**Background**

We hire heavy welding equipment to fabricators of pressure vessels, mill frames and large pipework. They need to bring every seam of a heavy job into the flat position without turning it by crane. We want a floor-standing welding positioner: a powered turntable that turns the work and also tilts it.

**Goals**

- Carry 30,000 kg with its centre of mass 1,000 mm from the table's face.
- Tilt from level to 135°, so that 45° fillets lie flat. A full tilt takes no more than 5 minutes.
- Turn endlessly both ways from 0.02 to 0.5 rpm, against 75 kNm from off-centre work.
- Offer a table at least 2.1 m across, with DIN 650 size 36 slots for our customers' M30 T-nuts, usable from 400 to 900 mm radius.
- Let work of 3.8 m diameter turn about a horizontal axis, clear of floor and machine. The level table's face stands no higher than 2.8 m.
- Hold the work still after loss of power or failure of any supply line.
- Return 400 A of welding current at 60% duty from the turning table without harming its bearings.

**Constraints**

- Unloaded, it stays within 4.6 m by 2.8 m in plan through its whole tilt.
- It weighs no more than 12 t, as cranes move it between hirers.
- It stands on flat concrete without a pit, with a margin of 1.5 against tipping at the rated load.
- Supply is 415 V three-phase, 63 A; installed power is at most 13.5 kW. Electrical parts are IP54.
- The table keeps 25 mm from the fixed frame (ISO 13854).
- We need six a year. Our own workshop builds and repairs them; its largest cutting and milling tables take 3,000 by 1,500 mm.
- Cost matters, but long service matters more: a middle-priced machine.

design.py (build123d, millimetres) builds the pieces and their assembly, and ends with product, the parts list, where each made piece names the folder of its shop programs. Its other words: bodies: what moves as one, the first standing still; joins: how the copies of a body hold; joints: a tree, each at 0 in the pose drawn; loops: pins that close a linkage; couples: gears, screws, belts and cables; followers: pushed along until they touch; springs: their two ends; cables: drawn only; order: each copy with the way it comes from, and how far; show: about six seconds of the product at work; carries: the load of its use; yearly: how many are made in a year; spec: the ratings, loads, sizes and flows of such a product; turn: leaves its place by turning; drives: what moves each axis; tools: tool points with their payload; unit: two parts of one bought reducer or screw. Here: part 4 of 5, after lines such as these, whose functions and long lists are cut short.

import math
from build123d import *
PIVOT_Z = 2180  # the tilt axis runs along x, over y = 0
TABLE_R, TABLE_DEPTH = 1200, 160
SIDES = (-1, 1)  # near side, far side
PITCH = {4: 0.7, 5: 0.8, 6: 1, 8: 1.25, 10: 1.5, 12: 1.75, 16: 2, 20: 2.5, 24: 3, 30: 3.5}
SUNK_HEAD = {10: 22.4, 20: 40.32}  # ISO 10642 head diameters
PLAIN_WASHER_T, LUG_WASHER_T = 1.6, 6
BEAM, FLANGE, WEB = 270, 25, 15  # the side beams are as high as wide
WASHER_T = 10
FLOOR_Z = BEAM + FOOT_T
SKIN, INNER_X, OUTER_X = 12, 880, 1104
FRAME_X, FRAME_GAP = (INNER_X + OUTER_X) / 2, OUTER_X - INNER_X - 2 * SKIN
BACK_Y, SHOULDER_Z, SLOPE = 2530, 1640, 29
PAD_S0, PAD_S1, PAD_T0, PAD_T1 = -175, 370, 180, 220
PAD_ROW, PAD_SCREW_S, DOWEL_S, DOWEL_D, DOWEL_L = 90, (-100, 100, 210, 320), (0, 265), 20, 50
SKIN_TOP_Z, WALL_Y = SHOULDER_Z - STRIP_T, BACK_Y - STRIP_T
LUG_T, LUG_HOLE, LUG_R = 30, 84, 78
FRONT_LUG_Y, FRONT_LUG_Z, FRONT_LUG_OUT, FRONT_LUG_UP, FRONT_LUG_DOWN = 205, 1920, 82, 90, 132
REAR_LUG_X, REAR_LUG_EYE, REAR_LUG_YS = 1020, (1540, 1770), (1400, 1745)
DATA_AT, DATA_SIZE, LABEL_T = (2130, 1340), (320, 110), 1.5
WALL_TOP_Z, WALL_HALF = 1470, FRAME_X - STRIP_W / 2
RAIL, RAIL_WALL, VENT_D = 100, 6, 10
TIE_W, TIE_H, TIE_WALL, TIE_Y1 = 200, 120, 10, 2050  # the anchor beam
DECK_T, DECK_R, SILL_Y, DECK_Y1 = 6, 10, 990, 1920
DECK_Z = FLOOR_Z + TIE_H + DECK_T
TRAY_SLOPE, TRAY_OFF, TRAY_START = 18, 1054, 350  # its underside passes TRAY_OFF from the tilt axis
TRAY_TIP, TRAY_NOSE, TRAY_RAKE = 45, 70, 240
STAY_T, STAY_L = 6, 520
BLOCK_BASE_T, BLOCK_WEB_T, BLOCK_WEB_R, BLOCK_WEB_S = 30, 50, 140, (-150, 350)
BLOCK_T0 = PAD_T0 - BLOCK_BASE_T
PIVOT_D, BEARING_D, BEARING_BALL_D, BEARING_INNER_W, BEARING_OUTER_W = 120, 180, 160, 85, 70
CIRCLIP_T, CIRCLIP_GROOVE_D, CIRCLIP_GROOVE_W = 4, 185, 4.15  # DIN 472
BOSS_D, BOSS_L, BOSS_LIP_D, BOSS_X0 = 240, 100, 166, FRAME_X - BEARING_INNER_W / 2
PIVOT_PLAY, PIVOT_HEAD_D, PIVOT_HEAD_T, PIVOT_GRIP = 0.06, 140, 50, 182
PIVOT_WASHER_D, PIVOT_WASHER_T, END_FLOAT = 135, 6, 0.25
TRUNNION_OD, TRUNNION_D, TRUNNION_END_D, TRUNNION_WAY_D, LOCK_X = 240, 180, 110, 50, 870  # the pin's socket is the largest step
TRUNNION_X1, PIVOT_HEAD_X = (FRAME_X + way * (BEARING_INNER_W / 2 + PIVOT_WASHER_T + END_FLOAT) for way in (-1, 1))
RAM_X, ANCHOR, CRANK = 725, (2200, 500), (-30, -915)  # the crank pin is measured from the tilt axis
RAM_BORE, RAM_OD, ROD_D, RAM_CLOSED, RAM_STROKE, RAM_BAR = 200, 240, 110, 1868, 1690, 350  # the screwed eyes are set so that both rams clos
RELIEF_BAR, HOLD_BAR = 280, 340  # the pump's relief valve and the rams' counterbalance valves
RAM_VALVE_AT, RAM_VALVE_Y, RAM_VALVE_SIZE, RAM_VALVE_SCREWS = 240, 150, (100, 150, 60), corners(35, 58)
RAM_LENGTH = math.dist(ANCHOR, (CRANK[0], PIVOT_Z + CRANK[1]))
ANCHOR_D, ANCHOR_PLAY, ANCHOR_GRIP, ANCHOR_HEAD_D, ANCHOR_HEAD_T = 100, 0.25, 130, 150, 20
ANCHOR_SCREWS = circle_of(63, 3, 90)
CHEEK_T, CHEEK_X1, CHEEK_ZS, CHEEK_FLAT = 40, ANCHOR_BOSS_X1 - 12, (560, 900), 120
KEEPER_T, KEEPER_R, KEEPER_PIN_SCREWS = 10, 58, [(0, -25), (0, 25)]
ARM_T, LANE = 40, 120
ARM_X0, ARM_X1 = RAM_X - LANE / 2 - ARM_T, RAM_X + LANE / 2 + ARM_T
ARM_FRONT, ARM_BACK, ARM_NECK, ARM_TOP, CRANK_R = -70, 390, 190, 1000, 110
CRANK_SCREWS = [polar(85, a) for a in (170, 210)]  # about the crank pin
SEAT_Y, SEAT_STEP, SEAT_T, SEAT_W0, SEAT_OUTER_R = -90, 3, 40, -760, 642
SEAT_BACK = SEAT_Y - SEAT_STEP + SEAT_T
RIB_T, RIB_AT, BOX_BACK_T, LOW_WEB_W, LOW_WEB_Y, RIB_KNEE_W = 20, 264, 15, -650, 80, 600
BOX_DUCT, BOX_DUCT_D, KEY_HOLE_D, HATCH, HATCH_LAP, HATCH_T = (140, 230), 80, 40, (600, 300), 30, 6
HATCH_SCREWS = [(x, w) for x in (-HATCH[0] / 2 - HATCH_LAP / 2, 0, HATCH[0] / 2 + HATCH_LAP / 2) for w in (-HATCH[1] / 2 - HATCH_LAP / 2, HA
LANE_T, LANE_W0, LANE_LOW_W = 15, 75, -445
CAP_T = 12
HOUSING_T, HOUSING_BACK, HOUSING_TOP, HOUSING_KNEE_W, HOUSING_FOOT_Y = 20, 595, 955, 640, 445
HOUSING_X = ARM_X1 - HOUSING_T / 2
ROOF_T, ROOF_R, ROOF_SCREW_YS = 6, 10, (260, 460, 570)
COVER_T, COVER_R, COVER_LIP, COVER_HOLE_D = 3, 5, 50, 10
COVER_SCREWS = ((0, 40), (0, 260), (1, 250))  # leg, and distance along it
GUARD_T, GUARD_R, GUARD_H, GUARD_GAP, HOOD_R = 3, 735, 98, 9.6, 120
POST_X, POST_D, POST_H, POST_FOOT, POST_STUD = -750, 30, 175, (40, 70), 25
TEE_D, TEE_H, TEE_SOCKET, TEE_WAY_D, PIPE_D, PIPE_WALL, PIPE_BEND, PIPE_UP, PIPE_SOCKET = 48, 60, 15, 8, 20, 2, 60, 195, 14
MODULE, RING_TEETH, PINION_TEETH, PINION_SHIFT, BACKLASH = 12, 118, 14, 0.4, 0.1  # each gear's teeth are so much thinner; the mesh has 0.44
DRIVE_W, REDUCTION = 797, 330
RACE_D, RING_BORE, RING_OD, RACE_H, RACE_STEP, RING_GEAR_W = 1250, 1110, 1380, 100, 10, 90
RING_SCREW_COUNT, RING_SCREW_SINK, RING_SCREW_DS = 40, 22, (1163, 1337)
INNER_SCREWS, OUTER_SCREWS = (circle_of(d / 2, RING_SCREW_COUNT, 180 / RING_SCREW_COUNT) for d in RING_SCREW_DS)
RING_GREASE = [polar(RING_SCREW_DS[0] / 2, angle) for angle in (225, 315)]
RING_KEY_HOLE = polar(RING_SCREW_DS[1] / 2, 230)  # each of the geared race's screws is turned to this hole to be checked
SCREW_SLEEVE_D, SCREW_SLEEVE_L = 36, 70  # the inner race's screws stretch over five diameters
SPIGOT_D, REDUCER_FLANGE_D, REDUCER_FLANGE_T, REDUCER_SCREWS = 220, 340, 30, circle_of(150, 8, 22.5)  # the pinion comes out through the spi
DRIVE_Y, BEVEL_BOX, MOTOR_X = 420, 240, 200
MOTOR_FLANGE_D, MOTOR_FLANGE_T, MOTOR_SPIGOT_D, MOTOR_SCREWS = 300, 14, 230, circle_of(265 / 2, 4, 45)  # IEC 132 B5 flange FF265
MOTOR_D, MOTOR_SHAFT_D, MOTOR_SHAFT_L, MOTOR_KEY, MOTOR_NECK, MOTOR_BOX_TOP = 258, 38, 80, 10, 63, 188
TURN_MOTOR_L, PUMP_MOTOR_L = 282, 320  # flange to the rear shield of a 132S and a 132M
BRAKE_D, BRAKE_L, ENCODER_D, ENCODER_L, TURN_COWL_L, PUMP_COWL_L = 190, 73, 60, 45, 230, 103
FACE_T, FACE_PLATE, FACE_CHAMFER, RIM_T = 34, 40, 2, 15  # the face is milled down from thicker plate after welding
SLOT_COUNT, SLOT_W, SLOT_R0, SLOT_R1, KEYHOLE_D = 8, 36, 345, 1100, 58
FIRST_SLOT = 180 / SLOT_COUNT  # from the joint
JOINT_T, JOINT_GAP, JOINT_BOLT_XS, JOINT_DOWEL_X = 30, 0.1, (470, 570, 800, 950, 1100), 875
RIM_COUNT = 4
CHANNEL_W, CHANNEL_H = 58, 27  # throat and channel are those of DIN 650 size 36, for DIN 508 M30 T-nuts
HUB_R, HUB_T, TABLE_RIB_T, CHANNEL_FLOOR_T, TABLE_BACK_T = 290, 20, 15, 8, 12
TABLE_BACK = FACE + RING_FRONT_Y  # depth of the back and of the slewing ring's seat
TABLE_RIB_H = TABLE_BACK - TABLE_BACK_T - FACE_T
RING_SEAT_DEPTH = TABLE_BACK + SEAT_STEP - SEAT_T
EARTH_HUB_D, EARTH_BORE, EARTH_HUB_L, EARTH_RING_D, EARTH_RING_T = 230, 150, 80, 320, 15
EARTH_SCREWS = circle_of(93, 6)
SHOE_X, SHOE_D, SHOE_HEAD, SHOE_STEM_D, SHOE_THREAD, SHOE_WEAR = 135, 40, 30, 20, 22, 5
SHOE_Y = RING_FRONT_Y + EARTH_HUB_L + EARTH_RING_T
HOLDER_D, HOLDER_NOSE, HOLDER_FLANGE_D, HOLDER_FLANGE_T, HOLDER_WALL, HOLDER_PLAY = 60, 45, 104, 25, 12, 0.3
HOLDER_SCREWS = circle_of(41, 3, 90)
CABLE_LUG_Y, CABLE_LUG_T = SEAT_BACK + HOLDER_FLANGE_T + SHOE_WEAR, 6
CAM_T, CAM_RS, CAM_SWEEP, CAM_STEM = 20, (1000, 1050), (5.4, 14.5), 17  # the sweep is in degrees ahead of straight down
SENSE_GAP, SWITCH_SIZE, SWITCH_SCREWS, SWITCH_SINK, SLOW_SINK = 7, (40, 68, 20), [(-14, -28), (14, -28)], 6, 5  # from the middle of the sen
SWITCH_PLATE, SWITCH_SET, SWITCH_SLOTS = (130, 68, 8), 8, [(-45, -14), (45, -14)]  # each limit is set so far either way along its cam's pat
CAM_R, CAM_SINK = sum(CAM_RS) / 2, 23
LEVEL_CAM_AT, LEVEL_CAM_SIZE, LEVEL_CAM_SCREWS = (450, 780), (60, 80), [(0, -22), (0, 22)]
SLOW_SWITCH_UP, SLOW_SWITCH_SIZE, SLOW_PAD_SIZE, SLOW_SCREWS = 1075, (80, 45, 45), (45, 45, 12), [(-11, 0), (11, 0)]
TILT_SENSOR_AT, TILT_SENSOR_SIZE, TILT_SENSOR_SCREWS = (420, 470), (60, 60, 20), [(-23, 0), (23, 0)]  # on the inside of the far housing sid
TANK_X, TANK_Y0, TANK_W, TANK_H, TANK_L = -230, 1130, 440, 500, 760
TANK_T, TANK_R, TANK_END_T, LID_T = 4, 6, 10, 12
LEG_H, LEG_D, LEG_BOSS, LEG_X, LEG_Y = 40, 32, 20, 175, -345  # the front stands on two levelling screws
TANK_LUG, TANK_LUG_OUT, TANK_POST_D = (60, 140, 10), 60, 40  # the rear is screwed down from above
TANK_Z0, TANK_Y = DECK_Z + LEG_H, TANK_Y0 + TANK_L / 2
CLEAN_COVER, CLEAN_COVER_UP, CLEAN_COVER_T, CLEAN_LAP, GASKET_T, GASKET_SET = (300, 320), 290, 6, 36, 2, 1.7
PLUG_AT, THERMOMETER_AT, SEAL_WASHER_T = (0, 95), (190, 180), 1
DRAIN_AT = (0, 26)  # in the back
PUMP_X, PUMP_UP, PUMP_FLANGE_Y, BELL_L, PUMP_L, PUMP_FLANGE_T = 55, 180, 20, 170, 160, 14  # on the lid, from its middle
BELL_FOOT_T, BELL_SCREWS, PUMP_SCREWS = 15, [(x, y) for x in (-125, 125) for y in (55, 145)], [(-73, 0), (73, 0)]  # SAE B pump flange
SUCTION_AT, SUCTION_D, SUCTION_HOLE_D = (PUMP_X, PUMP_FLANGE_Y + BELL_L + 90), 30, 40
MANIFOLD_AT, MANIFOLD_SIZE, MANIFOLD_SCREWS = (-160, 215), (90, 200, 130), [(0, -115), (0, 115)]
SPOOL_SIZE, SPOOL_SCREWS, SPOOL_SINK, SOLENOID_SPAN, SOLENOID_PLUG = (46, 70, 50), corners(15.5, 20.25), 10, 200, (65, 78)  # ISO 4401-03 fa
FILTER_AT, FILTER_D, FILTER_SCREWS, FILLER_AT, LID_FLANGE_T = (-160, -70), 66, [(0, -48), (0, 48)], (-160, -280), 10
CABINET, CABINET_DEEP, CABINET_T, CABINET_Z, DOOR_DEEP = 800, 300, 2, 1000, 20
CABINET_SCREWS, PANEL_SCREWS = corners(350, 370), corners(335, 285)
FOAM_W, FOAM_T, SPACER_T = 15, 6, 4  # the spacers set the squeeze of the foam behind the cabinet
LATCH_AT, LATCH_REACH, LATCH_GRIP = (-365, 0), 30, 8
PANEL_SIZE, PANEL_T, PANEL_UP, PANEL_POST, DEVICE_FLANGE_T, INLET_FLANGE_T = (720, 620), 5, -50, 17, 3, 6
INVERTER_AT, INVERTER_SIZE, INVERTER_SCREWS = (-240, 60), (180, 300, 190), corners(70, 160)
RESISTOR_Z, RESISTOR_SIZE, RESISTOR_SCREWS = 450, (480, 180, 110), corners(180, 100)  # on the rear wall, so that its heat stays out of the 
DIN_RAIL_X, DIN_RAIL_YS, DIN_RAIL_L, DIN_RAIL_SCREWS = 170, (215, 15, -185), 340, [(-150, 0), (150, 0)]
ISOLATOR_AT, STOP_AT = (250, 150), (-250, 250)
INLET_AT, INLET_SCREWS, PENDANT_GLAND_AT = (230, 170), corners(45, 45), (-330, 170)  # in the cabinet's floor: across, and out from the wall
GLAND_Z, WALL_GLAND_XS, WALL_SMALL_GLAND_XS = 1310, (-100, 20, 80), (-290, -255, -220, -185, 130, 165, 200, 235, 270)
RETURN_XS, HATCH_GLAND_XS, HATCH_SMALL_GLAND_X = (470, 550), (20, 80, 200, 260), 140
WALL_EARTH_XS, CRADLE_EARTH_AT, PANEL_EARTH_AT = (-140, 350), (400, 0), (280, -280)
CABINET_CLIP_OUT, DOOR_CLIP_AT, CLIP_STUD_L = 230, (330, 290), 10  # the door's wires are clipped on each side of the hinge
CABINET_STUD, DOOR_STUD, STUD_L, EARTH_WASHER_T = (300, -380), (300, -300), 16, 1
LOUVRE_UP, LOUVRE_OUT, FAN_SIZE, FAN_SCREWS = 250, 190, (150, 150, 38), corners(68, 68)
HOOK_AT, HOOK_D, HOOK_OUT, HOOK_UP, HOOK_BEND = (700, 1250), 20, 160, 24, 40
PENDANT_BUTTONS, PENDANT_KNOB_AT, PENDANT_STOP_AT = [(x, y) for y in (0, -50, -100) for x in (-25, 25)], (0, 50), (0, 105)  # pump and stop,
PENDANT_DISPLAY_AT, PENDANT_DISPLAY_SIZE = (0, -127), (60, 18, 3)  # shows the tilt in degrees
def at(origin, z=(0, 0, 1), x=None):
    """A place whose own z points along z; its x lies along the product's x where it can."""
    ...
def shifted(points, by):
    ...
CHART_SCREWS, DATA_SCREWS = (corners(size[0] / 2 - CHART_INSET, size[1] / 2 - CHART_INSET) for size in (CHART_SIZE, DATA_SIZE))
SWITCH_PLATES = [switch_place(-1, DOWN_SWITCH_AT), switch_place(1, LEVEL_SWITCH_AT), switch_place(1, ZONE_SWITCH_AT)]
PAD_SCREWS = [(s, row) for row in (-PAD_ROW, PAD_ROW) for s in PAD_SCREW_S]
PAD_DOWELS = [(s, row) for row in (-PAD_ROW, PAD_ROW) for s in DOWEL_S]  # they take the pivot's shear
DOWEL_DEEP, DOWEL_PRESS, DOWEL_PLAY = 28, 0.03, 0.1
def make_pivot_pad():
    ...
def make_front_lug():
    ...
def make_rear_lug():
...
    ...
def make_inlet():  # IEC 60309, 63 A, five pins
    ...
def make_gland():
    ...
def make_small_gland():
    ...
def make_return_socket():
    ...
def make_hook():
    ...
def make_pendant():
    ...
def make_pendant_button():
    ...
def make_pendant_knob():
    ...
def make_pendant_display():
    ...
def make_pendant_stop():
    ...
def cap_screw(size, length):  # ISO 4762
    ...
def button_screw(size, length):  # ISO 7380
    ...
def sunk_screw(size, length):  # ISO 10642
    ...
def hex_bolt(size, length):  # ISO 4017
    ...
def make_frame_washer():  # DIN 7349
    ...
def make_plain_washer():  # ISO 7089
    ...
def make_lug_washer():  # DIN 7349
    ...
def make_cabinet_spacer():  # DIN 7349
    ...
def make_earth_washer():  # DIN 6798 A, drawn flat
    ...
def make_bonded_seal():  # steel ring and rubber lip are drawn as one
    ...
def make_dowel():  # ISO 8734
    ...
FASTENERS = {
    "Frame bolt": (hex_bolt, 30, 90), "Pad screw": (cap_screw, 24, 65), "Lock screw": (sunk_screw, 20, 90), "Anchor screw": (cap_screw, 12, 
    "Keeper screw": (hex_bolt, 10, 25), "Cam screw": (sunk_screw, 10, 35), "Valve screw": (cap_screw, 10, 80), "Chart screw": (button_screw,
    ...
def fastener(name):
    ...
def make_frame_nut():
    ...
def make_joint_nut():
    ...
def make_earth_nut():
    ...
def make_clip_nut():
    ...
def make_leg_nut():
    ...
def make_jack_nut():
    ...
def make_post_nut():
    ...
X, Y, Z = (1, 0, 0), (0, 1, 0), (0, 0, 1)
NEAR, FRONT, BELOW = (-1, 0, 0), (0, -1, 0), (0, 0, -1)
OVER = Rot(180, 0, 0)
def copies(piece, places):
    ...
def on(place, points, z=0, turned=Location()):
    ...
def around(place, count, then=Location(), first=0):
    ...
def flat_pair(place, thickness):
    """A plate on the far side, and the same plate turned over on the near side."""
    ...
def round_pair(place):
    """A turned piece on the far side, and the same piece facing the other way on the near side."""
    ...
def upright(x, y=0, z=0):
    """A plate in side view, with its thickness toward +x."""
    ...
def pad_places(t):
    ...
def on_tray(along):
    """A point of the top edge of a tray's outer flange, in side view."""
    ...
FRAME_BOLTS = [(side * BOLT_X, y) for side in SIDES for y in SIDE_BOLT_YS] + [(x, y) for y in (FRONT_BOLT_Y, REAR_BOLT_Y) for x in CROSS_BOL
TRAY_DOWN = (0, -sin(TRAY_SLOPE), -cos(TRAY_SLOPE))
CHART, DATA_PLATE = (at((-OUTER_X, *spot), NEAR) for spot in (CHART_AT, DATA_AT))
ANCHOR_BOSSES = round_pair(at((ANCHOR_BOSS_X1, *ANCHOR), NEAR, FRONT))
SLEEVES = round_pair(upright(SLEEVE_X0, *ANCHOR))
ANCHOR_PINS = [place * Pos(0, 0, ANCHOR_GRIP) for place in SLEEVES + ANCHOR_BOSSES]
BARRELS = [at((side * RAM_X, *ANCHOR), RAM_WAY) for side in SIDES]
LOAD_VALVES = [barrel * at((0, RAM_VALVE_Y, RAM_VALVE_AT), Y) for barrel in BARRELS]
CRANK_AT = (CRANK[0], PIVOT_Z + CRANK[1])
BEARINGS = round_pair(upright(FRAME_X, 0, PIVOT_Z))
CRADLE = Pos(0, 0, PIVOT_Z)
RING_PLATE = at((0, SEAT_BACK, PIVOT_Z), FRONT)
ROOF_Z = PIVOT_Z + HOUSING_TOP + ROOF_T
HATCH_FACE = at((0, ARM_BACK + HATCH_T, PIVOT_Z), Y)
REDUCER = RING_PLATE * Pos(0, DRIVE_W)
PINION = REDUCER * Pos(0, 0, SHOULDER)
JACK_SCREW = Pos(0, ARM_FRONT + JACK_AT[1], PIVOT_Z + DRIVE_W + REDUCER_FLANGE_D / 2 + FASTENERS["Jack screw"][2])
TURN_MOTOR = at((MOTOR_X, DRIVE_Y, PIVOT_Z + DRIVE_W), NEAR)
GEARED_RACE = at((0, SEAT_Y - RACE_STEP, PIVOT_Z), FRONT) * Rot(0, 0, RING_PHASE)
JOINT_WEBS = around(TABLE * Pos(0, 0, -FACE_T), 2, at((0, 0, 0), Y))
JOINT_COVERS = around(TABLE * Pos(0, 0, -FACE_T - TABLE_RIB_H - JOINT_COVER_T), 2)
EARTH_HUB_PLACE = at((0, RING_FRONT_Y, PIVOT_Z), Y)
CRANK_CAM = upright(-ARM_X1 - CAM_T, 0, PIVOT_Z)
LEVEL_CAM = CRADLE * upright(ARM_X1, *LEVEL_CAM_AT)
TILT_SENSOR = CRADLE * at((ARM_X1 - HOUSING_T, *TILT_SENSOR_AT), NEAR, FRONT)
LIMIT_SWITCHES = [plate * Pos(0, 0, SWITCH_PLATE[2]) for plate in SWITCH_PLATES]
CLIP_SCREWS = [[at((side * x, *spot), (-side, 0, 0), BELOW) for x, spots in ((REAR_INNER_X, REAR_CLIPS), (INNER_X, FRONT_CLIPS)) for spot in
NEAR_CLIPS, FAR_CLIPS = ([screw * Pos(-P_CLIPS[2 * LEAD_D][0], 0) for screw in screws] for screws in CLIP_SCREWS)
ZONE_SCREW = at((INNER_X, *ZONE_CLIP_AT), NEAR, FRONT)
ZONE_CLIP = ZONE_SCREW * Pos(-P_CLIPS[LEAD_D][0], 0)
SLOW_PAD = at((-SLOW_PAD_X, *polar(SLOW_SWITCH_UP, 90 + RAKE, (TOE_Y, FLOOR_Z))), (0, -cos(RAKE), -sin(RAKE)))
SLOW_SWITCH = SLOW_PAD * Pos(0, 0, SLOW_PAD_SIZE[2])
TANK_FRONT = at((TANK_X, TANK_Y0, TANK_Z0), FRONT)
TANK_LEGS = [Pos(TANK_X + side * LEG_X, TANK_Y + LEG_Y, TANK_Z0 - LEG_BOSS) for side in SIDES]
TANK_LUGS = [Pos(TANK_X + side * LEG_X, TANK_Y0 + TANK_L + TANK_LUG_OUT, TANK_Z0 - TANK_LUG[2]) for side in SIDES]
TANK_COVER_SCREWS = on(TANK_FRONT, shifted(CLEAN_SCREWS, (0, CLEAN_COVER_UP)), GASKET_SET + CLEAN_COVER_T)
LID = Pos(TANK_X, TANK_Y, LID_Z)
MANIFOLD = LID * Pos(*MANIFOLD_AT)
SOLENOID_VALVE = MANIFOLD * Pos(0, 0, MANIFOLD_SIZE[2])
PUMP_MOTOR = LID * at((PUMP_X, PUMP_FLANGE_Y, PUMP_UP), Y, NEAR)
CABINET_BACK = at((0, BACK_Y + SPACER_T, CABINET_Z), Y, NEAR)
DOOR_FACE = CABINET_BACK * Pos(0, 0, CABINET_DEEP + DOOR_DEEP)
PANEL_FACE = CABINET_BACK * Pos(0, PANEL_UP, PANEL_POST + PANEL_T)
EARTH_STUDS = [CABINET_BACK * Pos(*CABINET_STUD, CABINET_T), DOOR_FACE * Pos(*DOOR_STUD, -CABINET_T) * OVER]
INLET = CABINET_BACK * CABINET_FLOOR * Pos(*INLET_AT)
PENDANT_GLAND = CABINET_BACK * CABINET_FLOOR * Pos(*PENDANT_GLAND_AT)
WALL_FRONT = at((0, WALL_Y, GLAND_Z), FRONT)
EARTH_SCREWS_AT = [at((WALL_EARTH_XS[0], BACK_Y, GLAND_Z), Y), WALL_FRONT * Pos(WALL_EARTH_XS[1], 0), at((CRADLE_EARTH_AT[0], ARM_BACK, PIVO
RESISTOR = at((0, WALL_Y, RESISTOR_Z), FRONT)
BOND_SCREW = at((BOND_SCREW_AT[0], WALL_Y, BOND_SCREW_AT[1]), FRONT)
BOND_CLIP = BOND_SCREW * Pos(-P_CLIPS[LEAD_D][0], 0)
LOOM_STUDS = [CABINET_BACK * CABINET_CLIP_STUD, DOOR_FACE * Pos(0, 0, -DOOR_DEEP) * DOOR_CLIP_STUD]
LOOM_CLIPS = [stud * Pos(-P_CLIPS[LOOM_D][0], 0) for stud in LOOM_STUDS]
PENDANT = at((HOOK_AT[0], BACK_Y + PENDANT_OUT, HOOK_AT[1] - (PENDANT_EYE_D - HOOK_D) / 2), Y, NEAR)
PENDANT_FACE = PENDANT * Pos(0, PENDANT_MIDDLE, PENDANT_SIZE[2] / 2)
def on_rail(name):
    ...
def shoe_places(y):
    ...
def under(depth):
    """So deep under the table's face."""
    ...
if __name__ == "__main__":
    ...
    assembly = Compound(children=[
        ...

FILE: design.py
        *copies(make_pivot_pad(), pad_places(PAD_T1)),  # Pivot pad
        *copies(make_front_lug(), flat_pair(at((OUTER_X, FRONT_LUG_Y + LUG_T / 2, FRONT_LUG_Z), FRONT), LUG_T)),  # Front lug
        *copies(make_rear_lug(), flat_pair(upright(REAR_LUG_X - LUG_T / 2), LUG_T)),  # Rear lug
        at((0, BACK_Y, 0), FRONT) * make_rear_wall(),  # Rear wall-1
        Pos(0, WALL_Y - RAIL / 2, WALL_TOP_Z - RAIL / 2) * make_wall_rail(),  # Wall rail-1
        Pos(0, TIE_Y1 - TIE_W / 2, FLOOR_Z + TIE_H / 2) * make_anchor_beam(),  # Anchor beam-1
        *copies(make_anchor_cheek(), flat_pair(upright(CHEEK_X1 - CHEEK_T), CHEEK_T)),  # Anchor cheek
        *copies(make_anchor_boss(), ANCHOR_BOSSES),  # Anchor boss
        *copies(make_anchor_sleeve(), SLEEVES),  # Anchor sleeve
        at((0, DECK_Y1, DECK_Z), BELOW, FRONT) * make_deck(),  # Deck-1
        at((-INNER_X, *on_tray(TRAY_START)), X, TRAY_DOWN) * make_near_tray(),  # Near tray-1
        at((INNER_X, *on_tray(TRAY_START)), NEAR, TRAY_DOWN) * make_far_tray(),  # Far tray-1
        *copies(make_tray_stay(), flat_pair(upright(INNER_X - STAY_T, *on_tray(TRAY_START + TRAY_NOSE)), STAY_T)),  # Tray stay
        *copies(fastener("Frame bolt"), on(Pos(0, 0, BEAM - FLANGE), FRAME_BOLTS, 0, OVER)),  # Frame bolt
        *copies(make_frame_washer(), on(Pos(0, 0, FLOOR_Z), FRAME_BOLTS)),  # Frame washer
        *copies(make_frame_nut(), on(Pos(0, 0, FLOOR_Z), FRAME_BOLTS, WASHER_T)),  # Frame nut
        CHART * make_load_chart(),  # Load chart-1
        *copies(fastener("Chart screw"), on(CHART, CHART_SCREWS, LABEL_T) + on(DATA_PLATE, DATA_SCREWS, LABEL_T)),  # Chart screw
        DATA_PLATE * make_data_plate(),  # Data plate-1

        *copies(make_block_base(), pad_places(PAD_T0)),  # Block base
        *copies(make_block_web(), flat_pair(at((FRAME_X - BLOCK_WEB_T / 2, 0, PIVOT_Z), X, (0, 1, 1)), BLOCK_WEB_T)),  # Block web
        *copies(make_block_boss(), round_pair(upright(BOSS_X0, 0, PIVOT_Z))),  # Block boss
        *copies(make_bearing_outer_ring(), BEARINGS),  # Bearing outer ring
        *copies(make_bearing_inner_ring(), BEARINGS),  # Bearing inner ring
        *copies(make_circlip(), round_pair(upright(BOSS_X0 + CIRCLIP_Z, 0, PIVOT_Z))),  # Circlip
        *copies(make_pivot_washer(), [BEARINGS[0] * Pos(0, 0, z) for z in (-BEARING_INNER_W / 2 - PIVOT_WASHER_T, BEARING_INNER_W / 2)]),  # Pivot washer
        *copies(make_dowel(), [p for pad in pad_places(PAD_T0) for p in on(pad, PAD_DOWELS, -DOWEL_DEEP)] + [web * Pos(*JOINT_DOWELS[0][0], -DOWEL_L / 2) for web in JOINT_WEBS]),  # Dowel
        *copies(fastener("Pad screw"), [p for pad in pad_places(BLOCK_T0) for p in on(pad, PAD_SCREWS)]),  # Pad screw
        pad_places(BLOCK_T0)[0] * Pos(*PAD_SCREWS[-1]) * make_screw_cap(),  # Screw cap-1
        *copies(make_ram_barrel(), BARRELS),  # Ram barrel
        *copies(make_ram_rod(), [barrel * Pos(0, 0, RAM_LENGTH) for barrel in BARRELS]),  # Ram rod
        *copies(make_load_valve(), LOAD_VALVES),  # Load valve
        *copies(fastener("Valve screw"), [p for valve in LOAD_VALVES for p in on(valve, RAM_VALVE_SCREWS, RAM_VALVE_SIZE[2])]),  # Valve screw
        *copies(make_anchor_pin(), ANCHOR_PINS),  # Anchor pin
        *copies(fastener("Anchor screw"), [p for pin in ANCHOR_PINS for p in on(pin, ANCHOR_SCREWS, ANCHOR_HEAD_T)]),  # Anchor screw

        RING_PLATE * make_ring_plate(),  # Ring plate-1
        *copies(make_inner_arm(), flat_pair(upright(ARM_X0, 0, PIVOT_Z), ARM_T)),  # Inner arm
        *copies(make_arm(), flat_pair(upright(ARM_X1 - ARM_T, 0, PIVOT_Z), ARM_T)),  # Arm
        *copies(make_trunnion(), round_pair(upright(ARM_X0, 0, PIVOT_Z))),  # Trunnion
        *copies(make_box_web(), [Pos(0, 0, PIVOT_Z + side * RIB_AT - RIB_T / 2) for side in SIDES]),  # Box web
        at((0, ARM_BACK, PIVOT_Z), FRONT) * make_box_back(),  # Box back-1
        Pos(0, SEAT_BACK, PIVOT_Z + LOW_WEB_W - RIB_T / 2) * make_low_web(),  # Low web-1
        *copies(make_lower_rib(), flat_pair(upright(RIB_AT - RIB_T / 2, 0, PIVOT_Z), RIB_T)),  # Lower rib
        *copies(make_upper_rib(), flat_pair(upright(RIB_AT - RIB_T / 2, 0, PIVOT_Z), RIB_T)),  # Upper rib
        *copies(make_upper_lane_strip(), [at((side * RAM_X, ARM_FRONT, PIVOT_Z + LANE_W0), Y, Z) for side in SIDES]),  # Upper lane strip
        *copies(make_lower_lane_strip(), [at((side * RAM_X, ARM_FRONT, PIVOT_Z + LANE_LOW_W), Y, Z) for side in SIDES]),  # Lower lane strip
        Pos(0, ARM_FRONT, PIVOT_Z + ARM_TOP) * make_cradle_cap(),  # Cradle cap-1
        upright(-ARM_X1, 0, PIVOT_Z) * make_near_housing_side(),  # Near housing side-1
        upright(ARM_X1 - HOUSING_T, 0, PIVOT_Z) * make_far_housing_side(),  # Far housing side-1
        *copies(make_gear_guard(), [RING_PLATE * Pos(0, 0, SEAT_T) * Rot(0, 0, start) for start in (90 + GUARD_GAP, 270)]),  # Gear guard
        *copies(make_guard_back(), around(RING_PLATE * Pos(0, 0, SEAT_T - GUARD_T), 2, first=180)),  # Guard back
        REDUCER * Pos(0, 0, SEAT_T) * make_pinion_hood(),  # Pinion hood-1
        *copies(make_pivot_pin(), round_pair(upright(PIVOT_HEAD_X, 0, PIVOT_Z))),  # Pivot pin
        *copies(make_grease_nipple(), round_pair(upright(PIVOT_HEAD_X + PIVOT_HEAD_T, 0, PIVOT_Z)) + on(RING_PLATE, RING_GREASE, 0, OVER)),  # Grease nipple
        *copies(fastener("Lock screw"), [Pos(side * LOCK_X, 0, PIVOT_Z + (TRUNNION_OD - LOCK_SINK + SUNK_HEAD[20]) / 2) for side in SIDES]),  # Lock screw
        *copies(make_crank_pin(), round_pair(upright(ARM_X1, *CRANK_AT))),  # Crank pin
        *copies(make_keeper(), flat_pair(upright(ARM_X0 - KEEPER_T, *CRANK_AT), KEEPER_T)),  # Keeper
        *copies(fastener("Keeper screw"), [at((side * (ARM_X0 - KEEPER_T), *p), (-side, 0, 0)) for side in SIDES for p in shifted(KEEPER_PIN_SCREWS + CRANK_SCREWS, CRANK_AT)]),  # Keeper screw
        at((0, HOUSING_BACK + COVER_T, ROOF_Z - ROOF_T), Z, FRONT) * make_roof(),  # Roof-1
        *copies(fastener("Roof screw"), [Pos(side * HOUSING_X, y, ROOF_Z) for side in SIDES for y in ROOF_SCREW_YS]),  # Roof screw
        CRADLE * cover_place(0) * make_cover(),  # Cover-1
        HATCH_FACE * OVER * make_hatch(),  # Hatch-1
        *copies(fastener("Cover screw"), [CRADLE * cover_screw(leg, along, side * HOUSING_X) for leg, along in COVER_SCREWS for side in SIDES] + on(HATCH_FACE, HATCH_SCREWS)),  # Cover screw
        Pos(*BOX_DUCT, PIVOT_Z + RIB_AT + RIB_T / 2) * make_duct_grommet(),  # Duct grommet-1
        Pos(POST_X, DRIVE_Y, ROOF_Z) * make_breather_post(),  # Breather post-1
        Pos(POST_X, DRIVE_Y, ROOF_Z - ROOF_T) * OVER * make_post_nut(),  # Post nut-1
        Pos(POST_X, DRIVE_Y, ROOF_Z + TEE_Z) * make_breather_tee(),  # Breather tee-1
        Pos(POST_X + PIPE_SOCKET, DRIVE_Y, ROOF_Z + PIPE_UP) * make_breather_pipe(),  # Breather pipe-1
        Pos(POST_X, DRIVE_Y, ROOF_Z + TEE_Z + TEE_H) * make_breather(),  # Breather-1

        REDUCER * make_reducer(),  # Reducer-1
        REDUCER * make_reducer_output(),  # Reducer output-1
        TURN_MOTOR * make_reducer_input(),  # Reducer input-1
        *copies(fastener("Reducer screw"), on(REDUCER, REDUCER_SCREWS, -REDUCER_FLANGE_T, OVER)),  # Reducer screw
        TURN_MOTOR * make_turn_motor(),  # Turn motor-1
        TURN_MOTOR * make_turn_rotor(),  # Turn rotor-1
        TURN_MOTOR * Pos(0, 0, -TURN_MOTOR_L) * make_turn_brake(),  # Turn brake-1
        TURN_MOTOR * Pos(0, 0, -TURN_MOTOR_L - BRAKE_L) * make_turn_encoder(),  # Turn encoder-1
        TURN_MOTOR * Pos(0, 0, -TURN_MOTOR_L) * make_turn_fan(),  # Turn fan-1
        *copies(fastener("Fan screw"), [TURN_MOTOR * Pos(0, 0, -TURN_MOTOR_L) * place for place in COWL_SCREWS] + on(CABINET_BACK * CABINET_FAN, FAN_SCREWS, -CABINET_T, OVER)),  # Fan screw
        *copies(fastener("Flange screw"), on(TURN_MOTOR, MOTOR_SCREWS, -MOTOR_FLANGE_T, OVER) + on(PUMP_MOTOR, MOTOR_SCREWS, -MOTOR_FLANGE_T, OVER) + on(PUMP_MOTOR, PUMP_SCREWS, BELL_L + PUMP_FLANGE_T)),  # Flange screw
        PINION * make_pinion(),  # Pinion-1
        JACK_SCREW * fastener("Jack screw"),  # Jack screw-1
        Pos(0, ARM_FRONT + JACK_AT[1], PIVOT_Z + ARM_TOP + CAP_T) * make_jack_nut(),  # Jack nut-1
        RING_PLATE * Pos(*RING_KEY_HOLE) * OVER * make_key_hole_plug(),  # Key hole plug-1
        at((0, SEAT_Y, PIVOT_Z), FRONT) * make_inner_race(),  # Inner race-1
        *copies(make_screw_sleeve(), on(RING_PLATE, INNER_SCREWS, 0, OVER)),  # Screw sleeve
        *copies(fastener("Inner race screw"), on(RING_PLATE, INNER_SCREWS, -SCREW_SLEEVE_L, OVER)),  # Inner race screw
        GEARED_RACE * make_geared_race(),  # Geared race-1
        *copies(fastener("Geared race screw"), on(GEARED_RACE, OUTER_SCREWS, RING_SCREW_SINK, OVER)),  # Geared race screw

        *copies(make_face_half(), around(under(FACE_T), 2)),  # Face half
        *copies(make_joint_web(), JOINT_WEBS),  # Joint web
        *copies(make_rim(), around(under(TABLE_DEPTH), RIM_COUNT)),  # Rim
        *copies(make_table_hub(), around(under(FACE_T + TABLE_RIB_H), 2, first=HUB_START)),  # Table hub
        *copies(make_table_rib(), [slot * at((0, off, 0), Y) for slot in around(under(FACE_T), SLOT_COUNT, first=FIRST_SLOT) for off in (-CHANNEL_W / 2 - TABLE_RIB_T, CHANNEL_W / 2)]),  # Table rib
        *copies(make_slot_floor(), around(under(CHANNEL_DEPTH), SLOT_COUNT, Pos(CHANNEL_SPAN[0], 0) * OVER, FIRST_SLOT)),  # Slot floor
        *copies(make_ring_seat(), around(under(RING_SEAT_DEPTH), 2, Rot(0, 180, 0))),  # Ring seat
        *copies(make_back_sector(), around(under(TABLE_BACK), 2)),  # Back sector
        *copies(make_back_disc(), around(under(TABLE_BACK), 2)),  # Back disc
        *copies(fastener("Joint bolt"), on(JOINT_WEBS[0], JOINT_BOLTS, JOINT_T)),  # Joint bolt
        *copies(make_joint_nut(), on(JOINT_WEBS[0], JOINT_BOLTS, -JOINT_T, OVER)),  # Joint nut
        *copies(make_joint_cover(), JOINT_COVERS),  # Joint cover
        *copies(fastener("Joint cover screw"), [p for cover in JOINT_COVERS for p in on(cover, JOINT_COVER_SCREWS, 0, OVER)]),  # Joint cover screw
        EARTH_HUB_PLACE * make_earth_hub(),  # Earth hub-1
        EARTH_HUB_PLACE * Pos(0, 0, EARTH_HUB_L) * make_earth_ring(),  # Earth ring-1
        *copies(fastener("Earth ring screw"), on(EARTH_HUB_PLACE, EARTH_SCREWS, EARTH_HUB_L + EARTH_RING_T)),  # Earth ring screw
        *copies(make_earth_shoe(), shoe_places(SHOE_Y)),  # Earth shoe
        *copies(make_shoe_spring(), shoe_places(SHOE_Y + SHOE_HEAD)),  # Shoe spring
        *copies(make_shoe_holder(), shoe_places(SEAT_BACK)),  # Shoe holder
        *copies(make_plain_washer(), [p for holder in shoe_places(SEAT_BACK) for p in on(holder, HOLDER_SCREWS, HOLDER_FLANGE_T)] + [p for switch in LIMIT_SWITCHES for p in on(switch, SWITCH_SLOTS)]),  # Plain washer
        *copies(fastener("Holder screw"), [p for holder in shoe_places(SEAT_BACK) for p in on(holder, HOLDER_SCREWS, HOLDER_FLANGE_T + PLAIN_WASHER_T)]),  # Holder screw
        *copies(fastener("Lug screw"), shoe_places(CABLE_LUG_Y + CABLE_LUG_T)),  # Lug screw
        *copies(make_cable_lug(), shoe_places(CABLE_LUG_Y)),  # Cable lug

        CRANK_CAM * make_crank_cam(),  # Crank cam-1
        LEVEL_CAM * make_level_cam(),  # Level cam-1
        upright(ARM_X1, 0, PIVOT_Z) * make_zone_cam(),  # Zone cam-1
        *copies(fastener("Cam screw"), on(CRANK_CAM, shifted(CRANK_SCREWS, CRANK), (CAM_SINK - SUNK_HEAD[10]) / 2, OVER) + on(LEVEL_CAM, LEVEL_CAM_SCREWS, CAM_T - (CAM_SINK - SUNK_HEAD[10]) / 2)),  # Cam screw
        *copies(make_switch_plate(), SWITCH_PLATES),  # Switch plate
        *copies(fastener("Switch plate screw"), [p for switch in LIMIT_SWITCHES for p in on(switch, SWITCH_SLOTS, PLAIN_WASHER_T)]),  # Switch plate screw
        *copies(make_twin_clip(), NEAR_CLIPS + FAR_CLIPS),  # Twin clip
        *copies(make_twin_clip_liner(), NEAR_CLIPS + FAR_CLIPS),  # Twin clip liner
        *copies(make_lead_clip(), [ZONE_CLIP, BOND_CLIP]),  # Lead clip
        *copies(make_lead_clip_liner(), [ZONE_CLIP, BOND_CLIP]),  # Lead clip liner
        *copies(fastener("Clip screw"), [screw * Pos(0, 0, CLIP_LEGS) for screw in [*CLIP_SCREWS[0], *CLIP_SCREWS[1], ZONE_SCREW, BOND_SCREW]]),  # Clip screw
        *copies(make_loom_clip(), LOOM_CLIPS),  # Loom clip
        *copies(make_loom_clip_liner(), LOOM_CLIPS),  # Loom clip liner
        *copies(make_clip_nut(), [stud * Pos(0, 0, CLIP_LEGS) for stud in LOOM_STUDS]),  # Clip nut
        *copies(make_limit_switch(), LIMIT_SWITCHES),  # Limit switch
        *copies(fastener("Switch screw"), [p for switch in LIMIT_SWITCHES for p in on(switch, SWITCH_SCREWS, SWITCH_SIZE[2] - SWITCH_SINK)] + on(TILT_SENSOR, TILT_SENSOR_SCREWS, TILT_SENSOR_SIZE[2] - SWITCH_SINK)),  # Switch screw
        SLOW_PAD * make_slow_pad(),  # Slow pad-1
        SLOW_SWITCH * make_slow_switch(),  # Slow switch-1
        TILT_SENSOR * make_tilt_sensor(),  # Tilt sensor-1
        *copies(fastener("Slow switch screw"), on(SLOW_SWITCH, SLOW_SCREWS, SLOW_SWITCH_SIZE[2] - SLOW_SINK)),  # Slow switch screw

        *copies(make_tank_half(), around(Pos(TANK_X, TANK_Y), 2, at((-TANK_W / 2, 0, TANK_Z0 + TANK_H), X, BELOW))),  # Tank half
        TANK_FRONT * Pos(0, 0, -TANK_END_T) * make_tank_front(),  # Tank front-1

        TANK_FRONT * Pos(0, 0, -TANK_L) * make_tank_back(),  # Tank back-1
        LID * Pos(0, 0, -LID_T) * make_tank_lid(),  # Tank lid-1
        *copies(make_tank_leg(), TANK_LEGS),  # Tank leg
        *copies(fastener("Levelling screw"), [leg * Pos(0, 0, LEG_BOSS - LEG_H + 10) * OVER for leg in TANK_LEGS]),  # Levelling screw
        *copies(make_leg_nut(), [leg * OVER for leg in TANK_LEGS]),  # Leg nut
        *copies(make_tank_lug(), TANK_LUGS),  # Tank lug
        *copies(make_tank_post(), [lug * Pos(0, 0, -TANK_POST_H) for lug in TANK_LUGS]),  # Tank post
        *copies(make_lug_washer(), [lug * Pos(0, 0, TANK_LUG[2]) for lug in TANK_LUGS]),  # Lug washer
        *copies(fastener("Hold-down screw"), [lug * Pos(0, 0, TANK_LUG[2] + LUG_WASHER_T) for lug in TANK_LUGS]),  # Hold-down screw
        TANK_FRONT * Pos(0, CLEAN_COVER_UP) * make_tank_gasket(),  # Tank gasket-1
        TANK_FRONT * Pos(0, CLEAN_COVER_UP, GASKET_SET) * make_tank_cover(),  # Tank cover-1
        *copies(make_bonded_seal(), TANK_COVER_SCREWS),  # Bonded seal
        *copies(fastener("Tank cover screw"), [place * Pos(0, 0, SEAL_WASHER_T) for place in TANK_COVER_SCREWS]),  # Tank cover screw
        *copies(make_drain_plug(), [TANK_FRONT * Pos(*PLUG_AT), TANK_FRONT * Pos(*DRAIN_AT, -TANK_L) * OVER]),  # Drain plug
        LID * Pos(*SUCTION_AT) * make_suction_grommet(),  # Suction grommet-1
        TANK_FRONT * Pos(*THERMOMETER_AT) * make_thermometer(),  # Thermometer-1
        LID * Pos(*FILLER_AT) * make_filler(),  # Filler-1
        LID * Pos(*FILTER_AT) * make_return_filter(),  # Return filter-1
        MANIFOLD * make_manifold(),  # Manifold-1
        SOLENOID_VALVE * make_solenoid_valve(),  # Solenoid valve-1
        *copies(fastener("Valve body screw"), on(SOLENOID_VALVE, SPOOL_SCREWS, SPOOL_SIZE[2] - SPOOL_SINK)),  # Valve body screw
        *copies(fastener("Lid screw"), on(LID, LID_SCREWS[8], LID_FLANGE_T)),  # Lid screw
        PUMP_MOTOR * make_pump_motor(),  # Pump motor-1
        PUMP_MOTOR * make_pump_rotor(),  # Pump rotor-1
        PUMP_MOTOR * Pos(0, 0, -PUMP_MOTOR_L) * make_pump_cowl(),  # Pump cowl-1
        PUMP_MOTOR * make_pump_coupling(),  # Pump coupling-1
        PUMP_MOTOR * SET_SCREW * make_set_screw(),  # Set screw-1
        PUMP_MOTOR * make_bell_housing(),  # Bell housing-1
        PUMP_MOTOR * Pos(0, 0, BELL_L) * make_pump(),  # Pump-1
        PUMP_MOTOR * Pos(0, 0, BELL_L) * make_pump_shaft(),  # Pump shaft-1
        *copies(fastener("Bell screw"), on(LID, LID_SCREWS[10], BELL_FOOT_T)),  # Bell screw

        CABINET_BACK * make_cabinet(),  # Cabinet-1
        CABINET_BACK * Pos(0, 0, -SPACER_T) * make_cabinet_foam(),  # Cabinet foam-1
        *copies(make_cabinet_spacer(), on(CABINET_BACK, CABINET_SCREWS, -SPACER_T)),  # Cabinet spacer
        CABINET_BACK * CABINET_FAN * make_cabinet_fan(),  # Cabinet fan-1
        *copies(fastener("Cabinet screw"), on(CABINET_BACK, CABINET_SCREWS, CABINET_T)),  # Cabinet screw
        PANEL_FACE * Pos(0, 0, -PANEL_T) * make_panel(),  # Panel-1
        *copies(fastener("Panel screw"), on(PANEL_FACE, PANEL_SCREWS) + on(INLET, INLET_SCREWS, INLET_FLANGE_T)),  # Panel screw
        PANEL_FACE * Pos(*INVERTER_AT) * make_inverter(),  # Inverter-1
        RESISTOR * make_braking_resistor(),  # Braking resistor-1
        *copies(fastener("Resistor screw"), on(RESISTOR, RESISTOR_SCREWS, DEVICE_FLANGE_T)),  # Resistor screw
        *copies(make_din_rail(), on(PANEL_FACE, [(DIN_RAIL_X, y) for y in DIN_RAIL_YS])),  # Din rail
        *copies(fastener("Device screw"), on(PANEL_FACE, RAIL_HOLES, 1) + on(PANEL_FACE, DEVICE_HOLES, DEVICE_FLANGE_T) + on(PANEL_FACE, [PANEL_EARTH_AT])),  # Device screw
        *copies(make_drive_breaker(), on_rail("Drive breaker")),  # Drive breaker
        *copies(make_pump_breaker(), on_rail("Pump breaker")),  # Pump breaker
        *copies(make_control_breaker(), on_rail("Control breaker")),  # Control breaker
        *copies(make_phase_relay(), on_rail("Phase relay")),  # Phase relay
        *copies(make_power_supply(), on_rail("Power supply")),  # Power supply
        *copies(make_safety_relay(), on_rail("Safety relay")),  # Safety relay
        *copies(make_contactor(), on_rail("Contactor")),  # Contactor
        *copies(make_logic_relay(), on_rail("Logic relay")),  # Logic relay
        *copies(make_terminal_row(), on_rail("Terminal row")),  # Terminal row
        DOOR_FACE * Pos(0, 0, -DOOR_DEEP) * make_cabinet_door(),  # Cabinet door-1
        DOOR_FACE * Pos(*LATCH_AT, -DOOR_DEEP) * make_door_latch(),  # Door latch-1
        DOOR_FACE * Pos(*ISOLATOR_AT) * make_isolator(),  # Isolator-1
        DOOR_FACE * Pos(*ISOLATOR_AT, -CABINET_T) * make_isolator_body(),  # Isolator body-1
        DOOR_FACE * Pos(*STOP_AT) * make_stop_button(),  # Stop button-1
        DOOR_FACE * Pos(*STOP_AT, -CABINET_T) * make_stop_contacts(),  # Stop contacts-1
        *copies(make_earth_washer(), EARTH_STUDS + EARTH_SCREWS_AT),  # Earth washer
        *copies(fastener("Earth screw"), [place * Pos(0, 0, EARTH_WASHER_T) for place in EARTH_SCREWS_AT]),  # Earth screw
        *copies(make_earth_nut(), [stud * Pos(0, 0, EARTH_WASHER_T) for stud in EARTH_STUDS]),  # Earth nut
        INLET * make_inlet(),  # Inlet-1
        *copies(make_gland(), on(HATCH_FACE, [(x, 0) for x in HATCH_GLAND_XS]) + on(WALL_FRONT, [(x, 0) for x in WALL_GLAND_XS]) + [PENDANT_GLAND]),  # Gland
        *copies(make_small_gland(), [HATCH_FACE * Pos(HATCH_SMALL_GLAND_X, 0)] + on(WALL_FRONT, [(x, 0) for x in WALL_SMALL_GLAND_XS])),  # Small gland
        *copies(make_return_socket(), [at((x, BACK_Y, GLAND_Z), Y) for x in RETURN_XS]),  # Return socket
        upright(HOOK_AT[0], BACK_Y, HOOK_AT[1]) * make_hook(),  # Hook-1
        PENDANT * make_pendant(),  # Pendant-1
        *copies(make_pendant_button(), on(PENDANT_FACE, PENDANT_BUTTONS)),  # Pendant button
        PENDANT_FACE * Pos(*PENDANT_KNOB_AT) * make_pendant_knob(),  # Pendant knob-1
        PENDANT_FACE * Pos(*PENDANT_STOP_AT) * make_pendant_stop(),  # Pendant stop-1
        PENDANT_FACE * Pos(*PENDANT_DISPLAY_AT) * make_pendant_display(),  # Pendant display-1
    ])


# ================================================================ product
S355, S235, RED, TANK_BLUE = "structural steel S355", "mild steel S235", "#cf1017 paint", "#1c2430 paint"
MADE = [
    (S355, RED, ["Beam sole", "Beam top", "Nose slope", "Nose plate", "Front web", "Rear web", "Beam end", "Cross sole", "Cross web", "Cross top",
                 "Side foot", "Front foot", "Floor plate", "Near outer skin", "Far outer skin", "Near inner skin", "Far inner skin", "Near rear skin", "Far rear skin", "Rear inner skin",
                 "Diaphragm", "Lug rib", "Front plate", "Relief floor", "Relief wall", "Slope strip", "Shoulder strip", "Back strip", "Pivot pad", "Front lug", "Rear lug",
                 "Rear wall", "Wall rail", "Anchor beam", "Anchor cheek", "Anchor boss", "Anchor sleeve", "Tray stay", "Slow pad", "Block base", "Block web", "Block boss",
                 "Ring plate", "Inner arm", "Arm", "Zone cam", "Trunnion", "Box web", "Box back", "Low web", "Lower rib", "Upper rib", "Upper lane strip", "Lower lane strip", "Cradle cap",
                 "Near housing side", "Far housing side", "Keeper"]),
    (S235, RED, ["Deck", "Near tray", "Far tray", "Gear guard", "Guard back", "Pinion hood", "Roof", "Cover", "Hatch", "Hook", "Tank post", "Switch plate"]),
    (S355, "structural steel S355", ["Face half", "Joint web", "Joint cover", "Rim", "Table hub", "Table rib", "Slot floor", "Ring seat", "Back sector", "Back disc", "Earth hub"]),
    (S355, "#77797c paint", ["Crank cam", "Level cam"]),
    (S355, "zinc steel", ["Pivot washer"]),
    (S235, TANK_BLUE, ["Tank half", "Tank front", "Tank back", "Tank lid", "Tank cover", "Tank leg", "Tank lug"]),
    (S235, "zinc steel", ["Panel", "Breather post", "Breather tee", "Breather pipe"]),
    ("alloy steel 42CrMo4", RED, ["Pivot pin", "Crank pin"]),
    ("alloy steel 42CrMo4", "blackened steel", ["Anchor pin", "Screw sleeve"]),
    ("phosphor bronze", "phosphor bronze", ["Earth shoe"]),
    ("copper", "copper", ["Earth ring"]),
    ("phenolic laminate", "#6b4423 plastic", ["Shoe holder"]),
    ("spring steel", "spring steel", ["Shoe spring"]),
    ("rubber NBR", "black rubber", ["Tank gasket"]),
    ("aluminium 5052-H32", "white paint", ["Load chart", "Data plate"])]
pieces = {name: {"folder": name.lower().replace(" ", "_"), "material": material, "finish": finish} for material, finish, names in MADE for name in names}
STANDARDS = {hex_bolt: "ISO4017", cap_screw: "ISO4762", sunk_screw: "ISO10642", button_screw: "ISO7380"}
pieces |= {name: {"bought": f"{STANDARDS[kind]} M{size}x{length}"} for name, (kind, size, length) in FASTENERS.items()}


def thread(size, place, deep, male=False, pitch=None):
    """A thread that runs down from a place."""
    return {"male": male, "d": size, "pitch": pitch or PITCH[size], "from": point(place), "to": point(place * Pos(0, 0, -deep))}


def point(place):
    return [round(v, 2) for v in place.position]


def bought(what, material, finish, kg, *threads):
    return {"bought": what, "material": material, "finish": finish, "grams": round(1000 * kg), **({"threads": list(threads)} if threads else {})}


HERE, STEEL, IRON, ALLOY, BLACK, GREY = Location(), "steel C45", "cast iron", "aluminium A380", "black paint", "#d7d7d2 paint"
RAM = f"double-acting hydraulic cylinder {RAM_BORE}/{ROD_D} x {RAM_STROKE}, {RAM_BAR} bar, cushioned, with screwed spherical eye and trunnion sockets in wound PTFE bushes"
PIVOT_BEARING = f"sealed radial spherical plain bearing GE {PIVOT_D} ES-2RS, {PIVOT_D} x {BEARING_D} x {BEARING_INNER_W}, steel on steel, C 950 kN, C0 4750 kN"
SLEWING_RING = f"sealed crossed-roller slewing ring bearing, raceway {RACE_D}, hardened external gear module {MODULE}, {RING_TEETH} teeth"
GEARBOX = f"right-angle planetary slewing reducer {REDUCTION}:1, 13 kNm, IEC 132 input, with its case-hardened and ground pinion shaft, module {MODULE}, {PINION_TEETH} teeth"
BRAKE_MOTOR = "three-phase brake motor IEC 132S B5, 415 V 5.5 kW 11.4 A 1450 rpm, with 100 Nm spring brake and 1024-line encoder"
PACK_MOTOR = "three-phase motor IEC 132M B5, 415 V 7.5 kW 14.5 A 1450 rpm"
GEAR_PUMP = "two-stage gear pump 19 + 9 cm3, SAE B, 300 bar, unloading at 90 bar"
STOP_UNIT = "emergency stop button 40 mm, turn to release, with 2 NC contacts 24 V 6 A"
DOOR = f"gasketed lift-off enclosure door {CABINET} x {CABINET} with quarter-turn latch"
TWIN_CLIP, LEAD_CLIP, LOOM_CLIP = (f"P-clip {bundle} mm, band {CLIP_W} wide, rubber-lined steel, M5" for bundle in P_CLIPS)
CONTROL_PENDANT = "control pendant 24 V IP65 with pump, stop, turn and tilt buttons, speed knob, tilt angle display for 0 to 10 V and emergency stop"
pieces |= {
    "Frame bolt": bought("hexagon bolt M30x90 8.8, ISO 4017", STEEL, "zinc steel", 0.7, thread(30, HERE, FASTENERS["Frame bolt"][2], True)),
    "Frame nut": bought("hexagon nut M30 8, ISO 4032", STEEL, "zinc steel", 0.22, thread(30, OVER, 25.6)),
    "Frame washer": bought("heavy washer 31, DIN 7349", STEEL, "zinc steel", 0.22),
    "Pad screw": bought("socket cap screw M24x65 10.9, ISO 4762", STEEL, RED, 0.37, thread(24, HERE, FASTENERS["Pad screw"][2], True)),
    "Lock screw": bought("countersunk socket screw M20x90 10.9, ISO 10642", STEEL, "blackened steel", 0.23, thread(20, Pos(0, 0, (20 - SUNK_HEAD[20]) / 2), FASTENERS["Lock screw"][2] + (20 - SUNK_HEAD[20]) / 2, True)),
    "Plain washer": {"bought": "ISO7089 M8"},
    "Lug washer": bought("heavy washer 13, DIN 7349", STEEL, "zinc steel", 0.027),
    "Cabinet spacer": bought("heavy washer 8.4, DIN 7349", STEEL, "zinc steel", 0.009),
    "Bonded seal": bought("bonded seal M8, 8.7 x 14 x 1, nitrile", "zinc steel", "zinc steel", 0.001),
    "Leg nut": {"bought": "ISO4035 M16"},
    "Twin clip": bought(TWIN_CLIP, "zinc steel", "zinc steel", 0.006),
    "Twin clip liner": {**bought(TWIN_CLIP, "rubber", "black rubber", 0.002), "flexible": True},
    "Lead clip": bought(LEAD_CLIP, "zinc steel", "zinc steel", 0.005),
    "Lead clip liner": {**bought(LEAD_CLIP, "rubber", "black rubber", 0.001), "flexible": True},
    "Loom clip": bought(LOOM_CLIP, "zinc steel", "zinc steel", 0.011),
    "Loom clip liner": {**bought(LOOM_CLIP, "rubber", "black rubber", 0.004), "flexible": True},
    "Clip nut": {"bought": "ISO4032 M5"},
    "Duct grommet": bought(f"push-in cable grommet for a hole of {BOX_DUCT_D}", "rubber EPDM", "black rubber", 0.05),
    "Suction grommet": bought(f"push-in tank grommet for a pipe of {SUCTION_D}", "rubber NBR", "black rubber", 0.02),
    "Cabinet foam": bought(f"self-adhesive closed-cell foam strip {FOAM_W} x {FOAM_T}", "foam", "black rubber", 0.04),
    "Earth nut": {"bought": "ISO4032 M8"},
    "Earth washer": bought("toothed lock washer 8.4, DIN 6798 A", "spring steel", "zinc steel", 0.001),
    "Post nut": {"bought": "ISO4032 M16"},
    "Set screw": {"bought": f"ISO4026 M8x{SET_SCREW_L}"},
    "Dowel": bought(f"hardened dowel pin {DOWEL_D} m6 x {DOWEL_L}, ISO 8734", "bearing steel 100Cr6", STEEL, 0.12),
    "Bearing outer ring": bought(PIVOT_BEARING, "bearing steel 100Cr6", "blackened steel", 3.8),
    "Bearing inner ring": bought(PIVOT_BEARING, "bearing steel 100Cr6", "blackened steel", 4.4),
    "Circlip": bought(f"bore circlip DIN 472 {BEARING_D} x {CIRCLIP_T}, groove {CIRCLIP_GROOVE_D} x {CIRCLIP_GROOVE_W}", "spring steel", "blackened steel", 0.17),
    "Screw cap": bought("domed protective cap for an M24 socket screw", "HDPE", "black plastic", 0.02),
    "Key hole plug": bought(f"push-in blanking grommet for a hole of {KEY_HOLE_D}", "rubber NBR", "black rubber", 0.03),
    "Joint nut": {"bought": "ISO4032 M20"},
    "Jack nut": {"bought": "ISO4035 M16"},
    "Grease nipple": bought("conical-head grease nipple with M10 x 1 thread", "zinc steel", "zinc steel", 0.006, thread(10, HERE, 5.5, True, 1)),
    "Ram barrel": bought(RAM, STEEL, BLACK, 305, *[thread(10, at((x, RAM_VALVE_Y, RAM_VALVE_AT + z), Y), 24) for x, z in RAM_VALVE_SCREWS]),
    "Ram rod": bought(RAM, STEEL, "blackened steel", 190),
    "Load valve": bought(f"double counterbalance valve block, 420 bar, 60 l/min, set to {HOLD_BAR} bar", STEEL, "zinc steel", 6),
    "Breather": bought("spring-loaded gearbox breather M12, 0.3 bar", "brass C360", "brass C360", 0.06, thread(12, HERE, 12, True)),
    "Inner race": bought(SLEWING_RING, "alloy steel 42CrMo4", "blackened steel", 215, *[thread(20, p, 45) for p in on(HERE, INNER_SCREWS, 0, OVER)]),
    "Geared race": bought(SLEWING_RING, "alloy steel 42CrMo4", "blackened steel", 215),
    "Reducer": bought(GEARBOX, IRON, BLACK, 125, *[thread(12, at((MOTOR_X, 0, BEVEL_Z), X) * Pos(x, y), 24) for x, y in MOTOR_SCREWS]),
    "Reducer output": bought(GEARBOX, "case-hardening steel 16MnCr5", STEEL, 27),
    "Pinion": bought(GEARBOX, "case-hardening steel 16MnCr5", STEEL, 18),
    "Reducer input": bought(GEARBOX, "case-hardening steel 16MnCr5", STEEL, 3),
    "Turn motor": bought(BRAKE_MOTOR, ALLOY, BLACK, 26, *[thread(5, Pos(0, 0, -TURN_MOTOR_L) * p * Pos(0, 0, (COWL_BORE - MOTOR_D) / 2), 14) for p in COWL_SCREWS]),
    "Turn rotor": bought(BRAKE_MOTOR, STEEL, STEEL, 13),
    "Turn brake": bought(BRAKE_MOTOR, STEEL, "zinc steel", 11),
    "Turn encoder": bought(BRAKE_MOTOR, ALLOY, BLACK, 0.3),
    "Turn fan": bought("forced ventilation unit for frame 132, 415 V 60 W", "steel DC01", BLACK, 3.5),
    "Cable lug": bought("tubular cable lug 70 mm2, M10", "copper", "tin", 0.05),
    "Limit switch": bought("inductive limit switch 24 V PNP NC, 15 mm range, IP67", "PBT-GF30", "#8a8f94 plastic", 0.15),
    "Slow switch": bought("inductive switch 24 V PNP NC, 15 mm range, IP67", "PBT-GF30", "#8a8f94 plastic", 0.25),
    "Tilt sensor": bought("single-axis inclinometer 360 degrees, 24 V, 0 to 10 V output, IP67", "PBT-GF30", "#8a8f94 plastic", 0.15),
    "Drain plug": bought("magnetic drain plug M20x1.5 with bonded seal", STEEL, "blackened steel", 0.15, thread(20, HERE, 12, True, 1.5)),
    "Thermometer": bought("oil dial thermometer M20x1.5 with bonded seal", "stainless steel 304", BLACK, 0.25, thread(20, HERE, 12, True, 1.5)),
    "Filler": bought("filler breather M20x1.5 with dipstick", "PA6", "black plastic", 0.12, thread(20, HERE, 14, True, 1.5)),
    "Return filter": bought("tank-top return filter with flange seal, 60 l/min, 10 micron", ALLOY, BLACK, 1.2),
    "Manifold": bought(f"ISO 4401-03 subplate manifold with bypass compensator and {RELIEF_BAR} bar relief valve", IRON, BLACK, 16, *[thread(5, p, 14) for p in on(HERE, SPOOL_SCREWS, MANIFOLD_SIZE[2])]),
    "Solenoid valve": bought("4/3 proportional solenoid valve ISO 4401-03 with plug amplifiers, 24 V 30 W, 350 bar, 60 l/min, A and B open to T at centre", IRON, BLACK, 2),
    "Pump motor": bought(PACK_MOTOR, ALLOY, BLACK, 33),
    "Pump rotor": bought(PACK_MOTOR, STEEL, "blackened steel", 16),
    "Pump cowl": bought(PACK_MOTOR, "steel DC01", BLACK, 1.2),
    "Pump coupling": bought("keyed jaw coupling 38/45", IRON, "blackened steel", 2.5, thread(8, SET_SCREW, SET_SCREW_L)),
    "Bell housing": bought("footed bell housing, IEC 132 B5 to SAE B", ALLOY, BLACK, 8, *[thread(12, p, 24) for p in on(HERE, MOTOR_SCREWS, 0, OVER) + on(HERE, PUMP_SCREWS, BELL_L)]),
    "Pump": bought(GEAR_PUMP, IRON, BLACK, 11),
    "Pump shaft": bought(GEAR_PUMP, "case-hardening steel 16MnCr5", STEEL, 1.5),
    "Cabinet": bought(f"steel enclosure {CABINET} x {CABINET} x {CABINET_DEEP}, IP54, with filter vents and weld studs", "steel DC01", GREY, 29,
                      *[thread(6, p, PANEL_POST - CABINET_T) for p in on(Pos(0, PANEL_UP), PANEL_SCREWS, PANEL_POST)],
                      *[thread(6, p, 8) for p in on(CABINET_FLOOR * Pos(*INLET_AT), INLET_SCREWS)], thread(25, CABINET_FLOOR * Pos(*PENDANT_GLAND_AT), 8, pitch=1.5),
                      thread(8, Pos(*CABINET_STUD, CABINET_T) * OVER, STUD_L, True), thread(5, CABINET_CLIP_STUD * OVER, CLIP_STUD_L, True)),
    "Cabinet door": bought(DOOR, "steel DC01", GREY, 11, thread(8, Pos(*DOOR_STUD, DOOR_DEEP - CABINET_T), STUD_L, True), thread(5, DOOR_CLIP_STUD * OVER, CLIP_STUD_L, True)),
    "Door latch": bought(DOOR, "zinc steel", "zinc steel", 0.05),
    "Cabinet fan": bought("filter fan 24 V 12 W, 250 m3/h", "PBT-GF30", "black plastic", 0.5, *[thread(5, p, FAN_SIZE[2]) for p in on(HERE, FAN_SCREWS, 0, OVER)]),
    "Inverter": bought("vector inverter 415 V 17 A, 200 W loss, with heat sink, encoder input, two analogue inputs and an analogue output, brake chopper, brake and ready relays and safe torque off", "PC-ABS V0", "#3a3f45 plastic", 5.5),
    "Braking resistor": bought("caged braking resistor 75 ohm 2 kW, IP54, with thermal cut-out", "galvanised steel DX51D", "zinc steel", 6),
    "Din rail": bought(f"top-hat rail 35 x 7.5, EN 60715, {DIN_RAIL_L} long", "steel DC01", "zinc steel", 0.11),
    "Drive breaker": bought("three-pole circuit breaker 415 V C 20 A", "PA6 V0", "white plastic", 0.35),
    "Pump breaker": bought("motor-protective circuit breaker 415 V 10 to 16 A", "PA6 V0", "#3a3f45 plastic", 0.35),
    "Control breaker": bought("three-pole circuit breaker 415 V C 4 A", "PA6 V0", "white plastic", 0.35),
    "Phase relay": bought("phase sequence relay 415 V", "PA6 V0", "white plastic", 0.13),
    "Power supply": bought("rail power supply 415 V to 24 V 10 A", "aluminium 5052-H32", "aluminium 5052-H32", 0.9),
    "Safety relay": bought("two-channel safety relay 24 V, 4 safety contacts, signal contact and feedback loop", "PA6 V0", "yellow plastic", 0.2),
    "Contactor": bought("three-pole contactor 415 V 25 A with mirror contact, coil 24 V", "PA6 V0", "#3a3f45 plastic", 0.5),
    "Logic relay": bought("programmable logic relay 24 V, 20 inputs, 12 relay outputs, 2 analogue outputs", "PA6 V0", "#8a8f94 plastic", 0.35),
    "Terminal row": bought("terminal block, 24 two-tier ways of 2.5 mm2 and 4 fuse ways 5 x 20 (three 2 A, one 4 A), rail-mounted", "PA6 V0", "#8a8f94 plastic", 0.4),
    "Isolator": bought("padlockable isolator handle, 22 mm", "PA6", "red plastic", 0.08, thread(22, HERE, 16, True, 1.5)),
    "Isolator body": bought("door-mounted isolator switch 415 V 63 A", "PA6 V0", "#3a3f45 plastic", 0.35, thread(22, HERE, 16, pitch=1.5)),
    "Stop button": bought(STOP_UNIT, "PA6", "red plastic", 0.05, thread(22, HERE, 16, True, 1.5)),
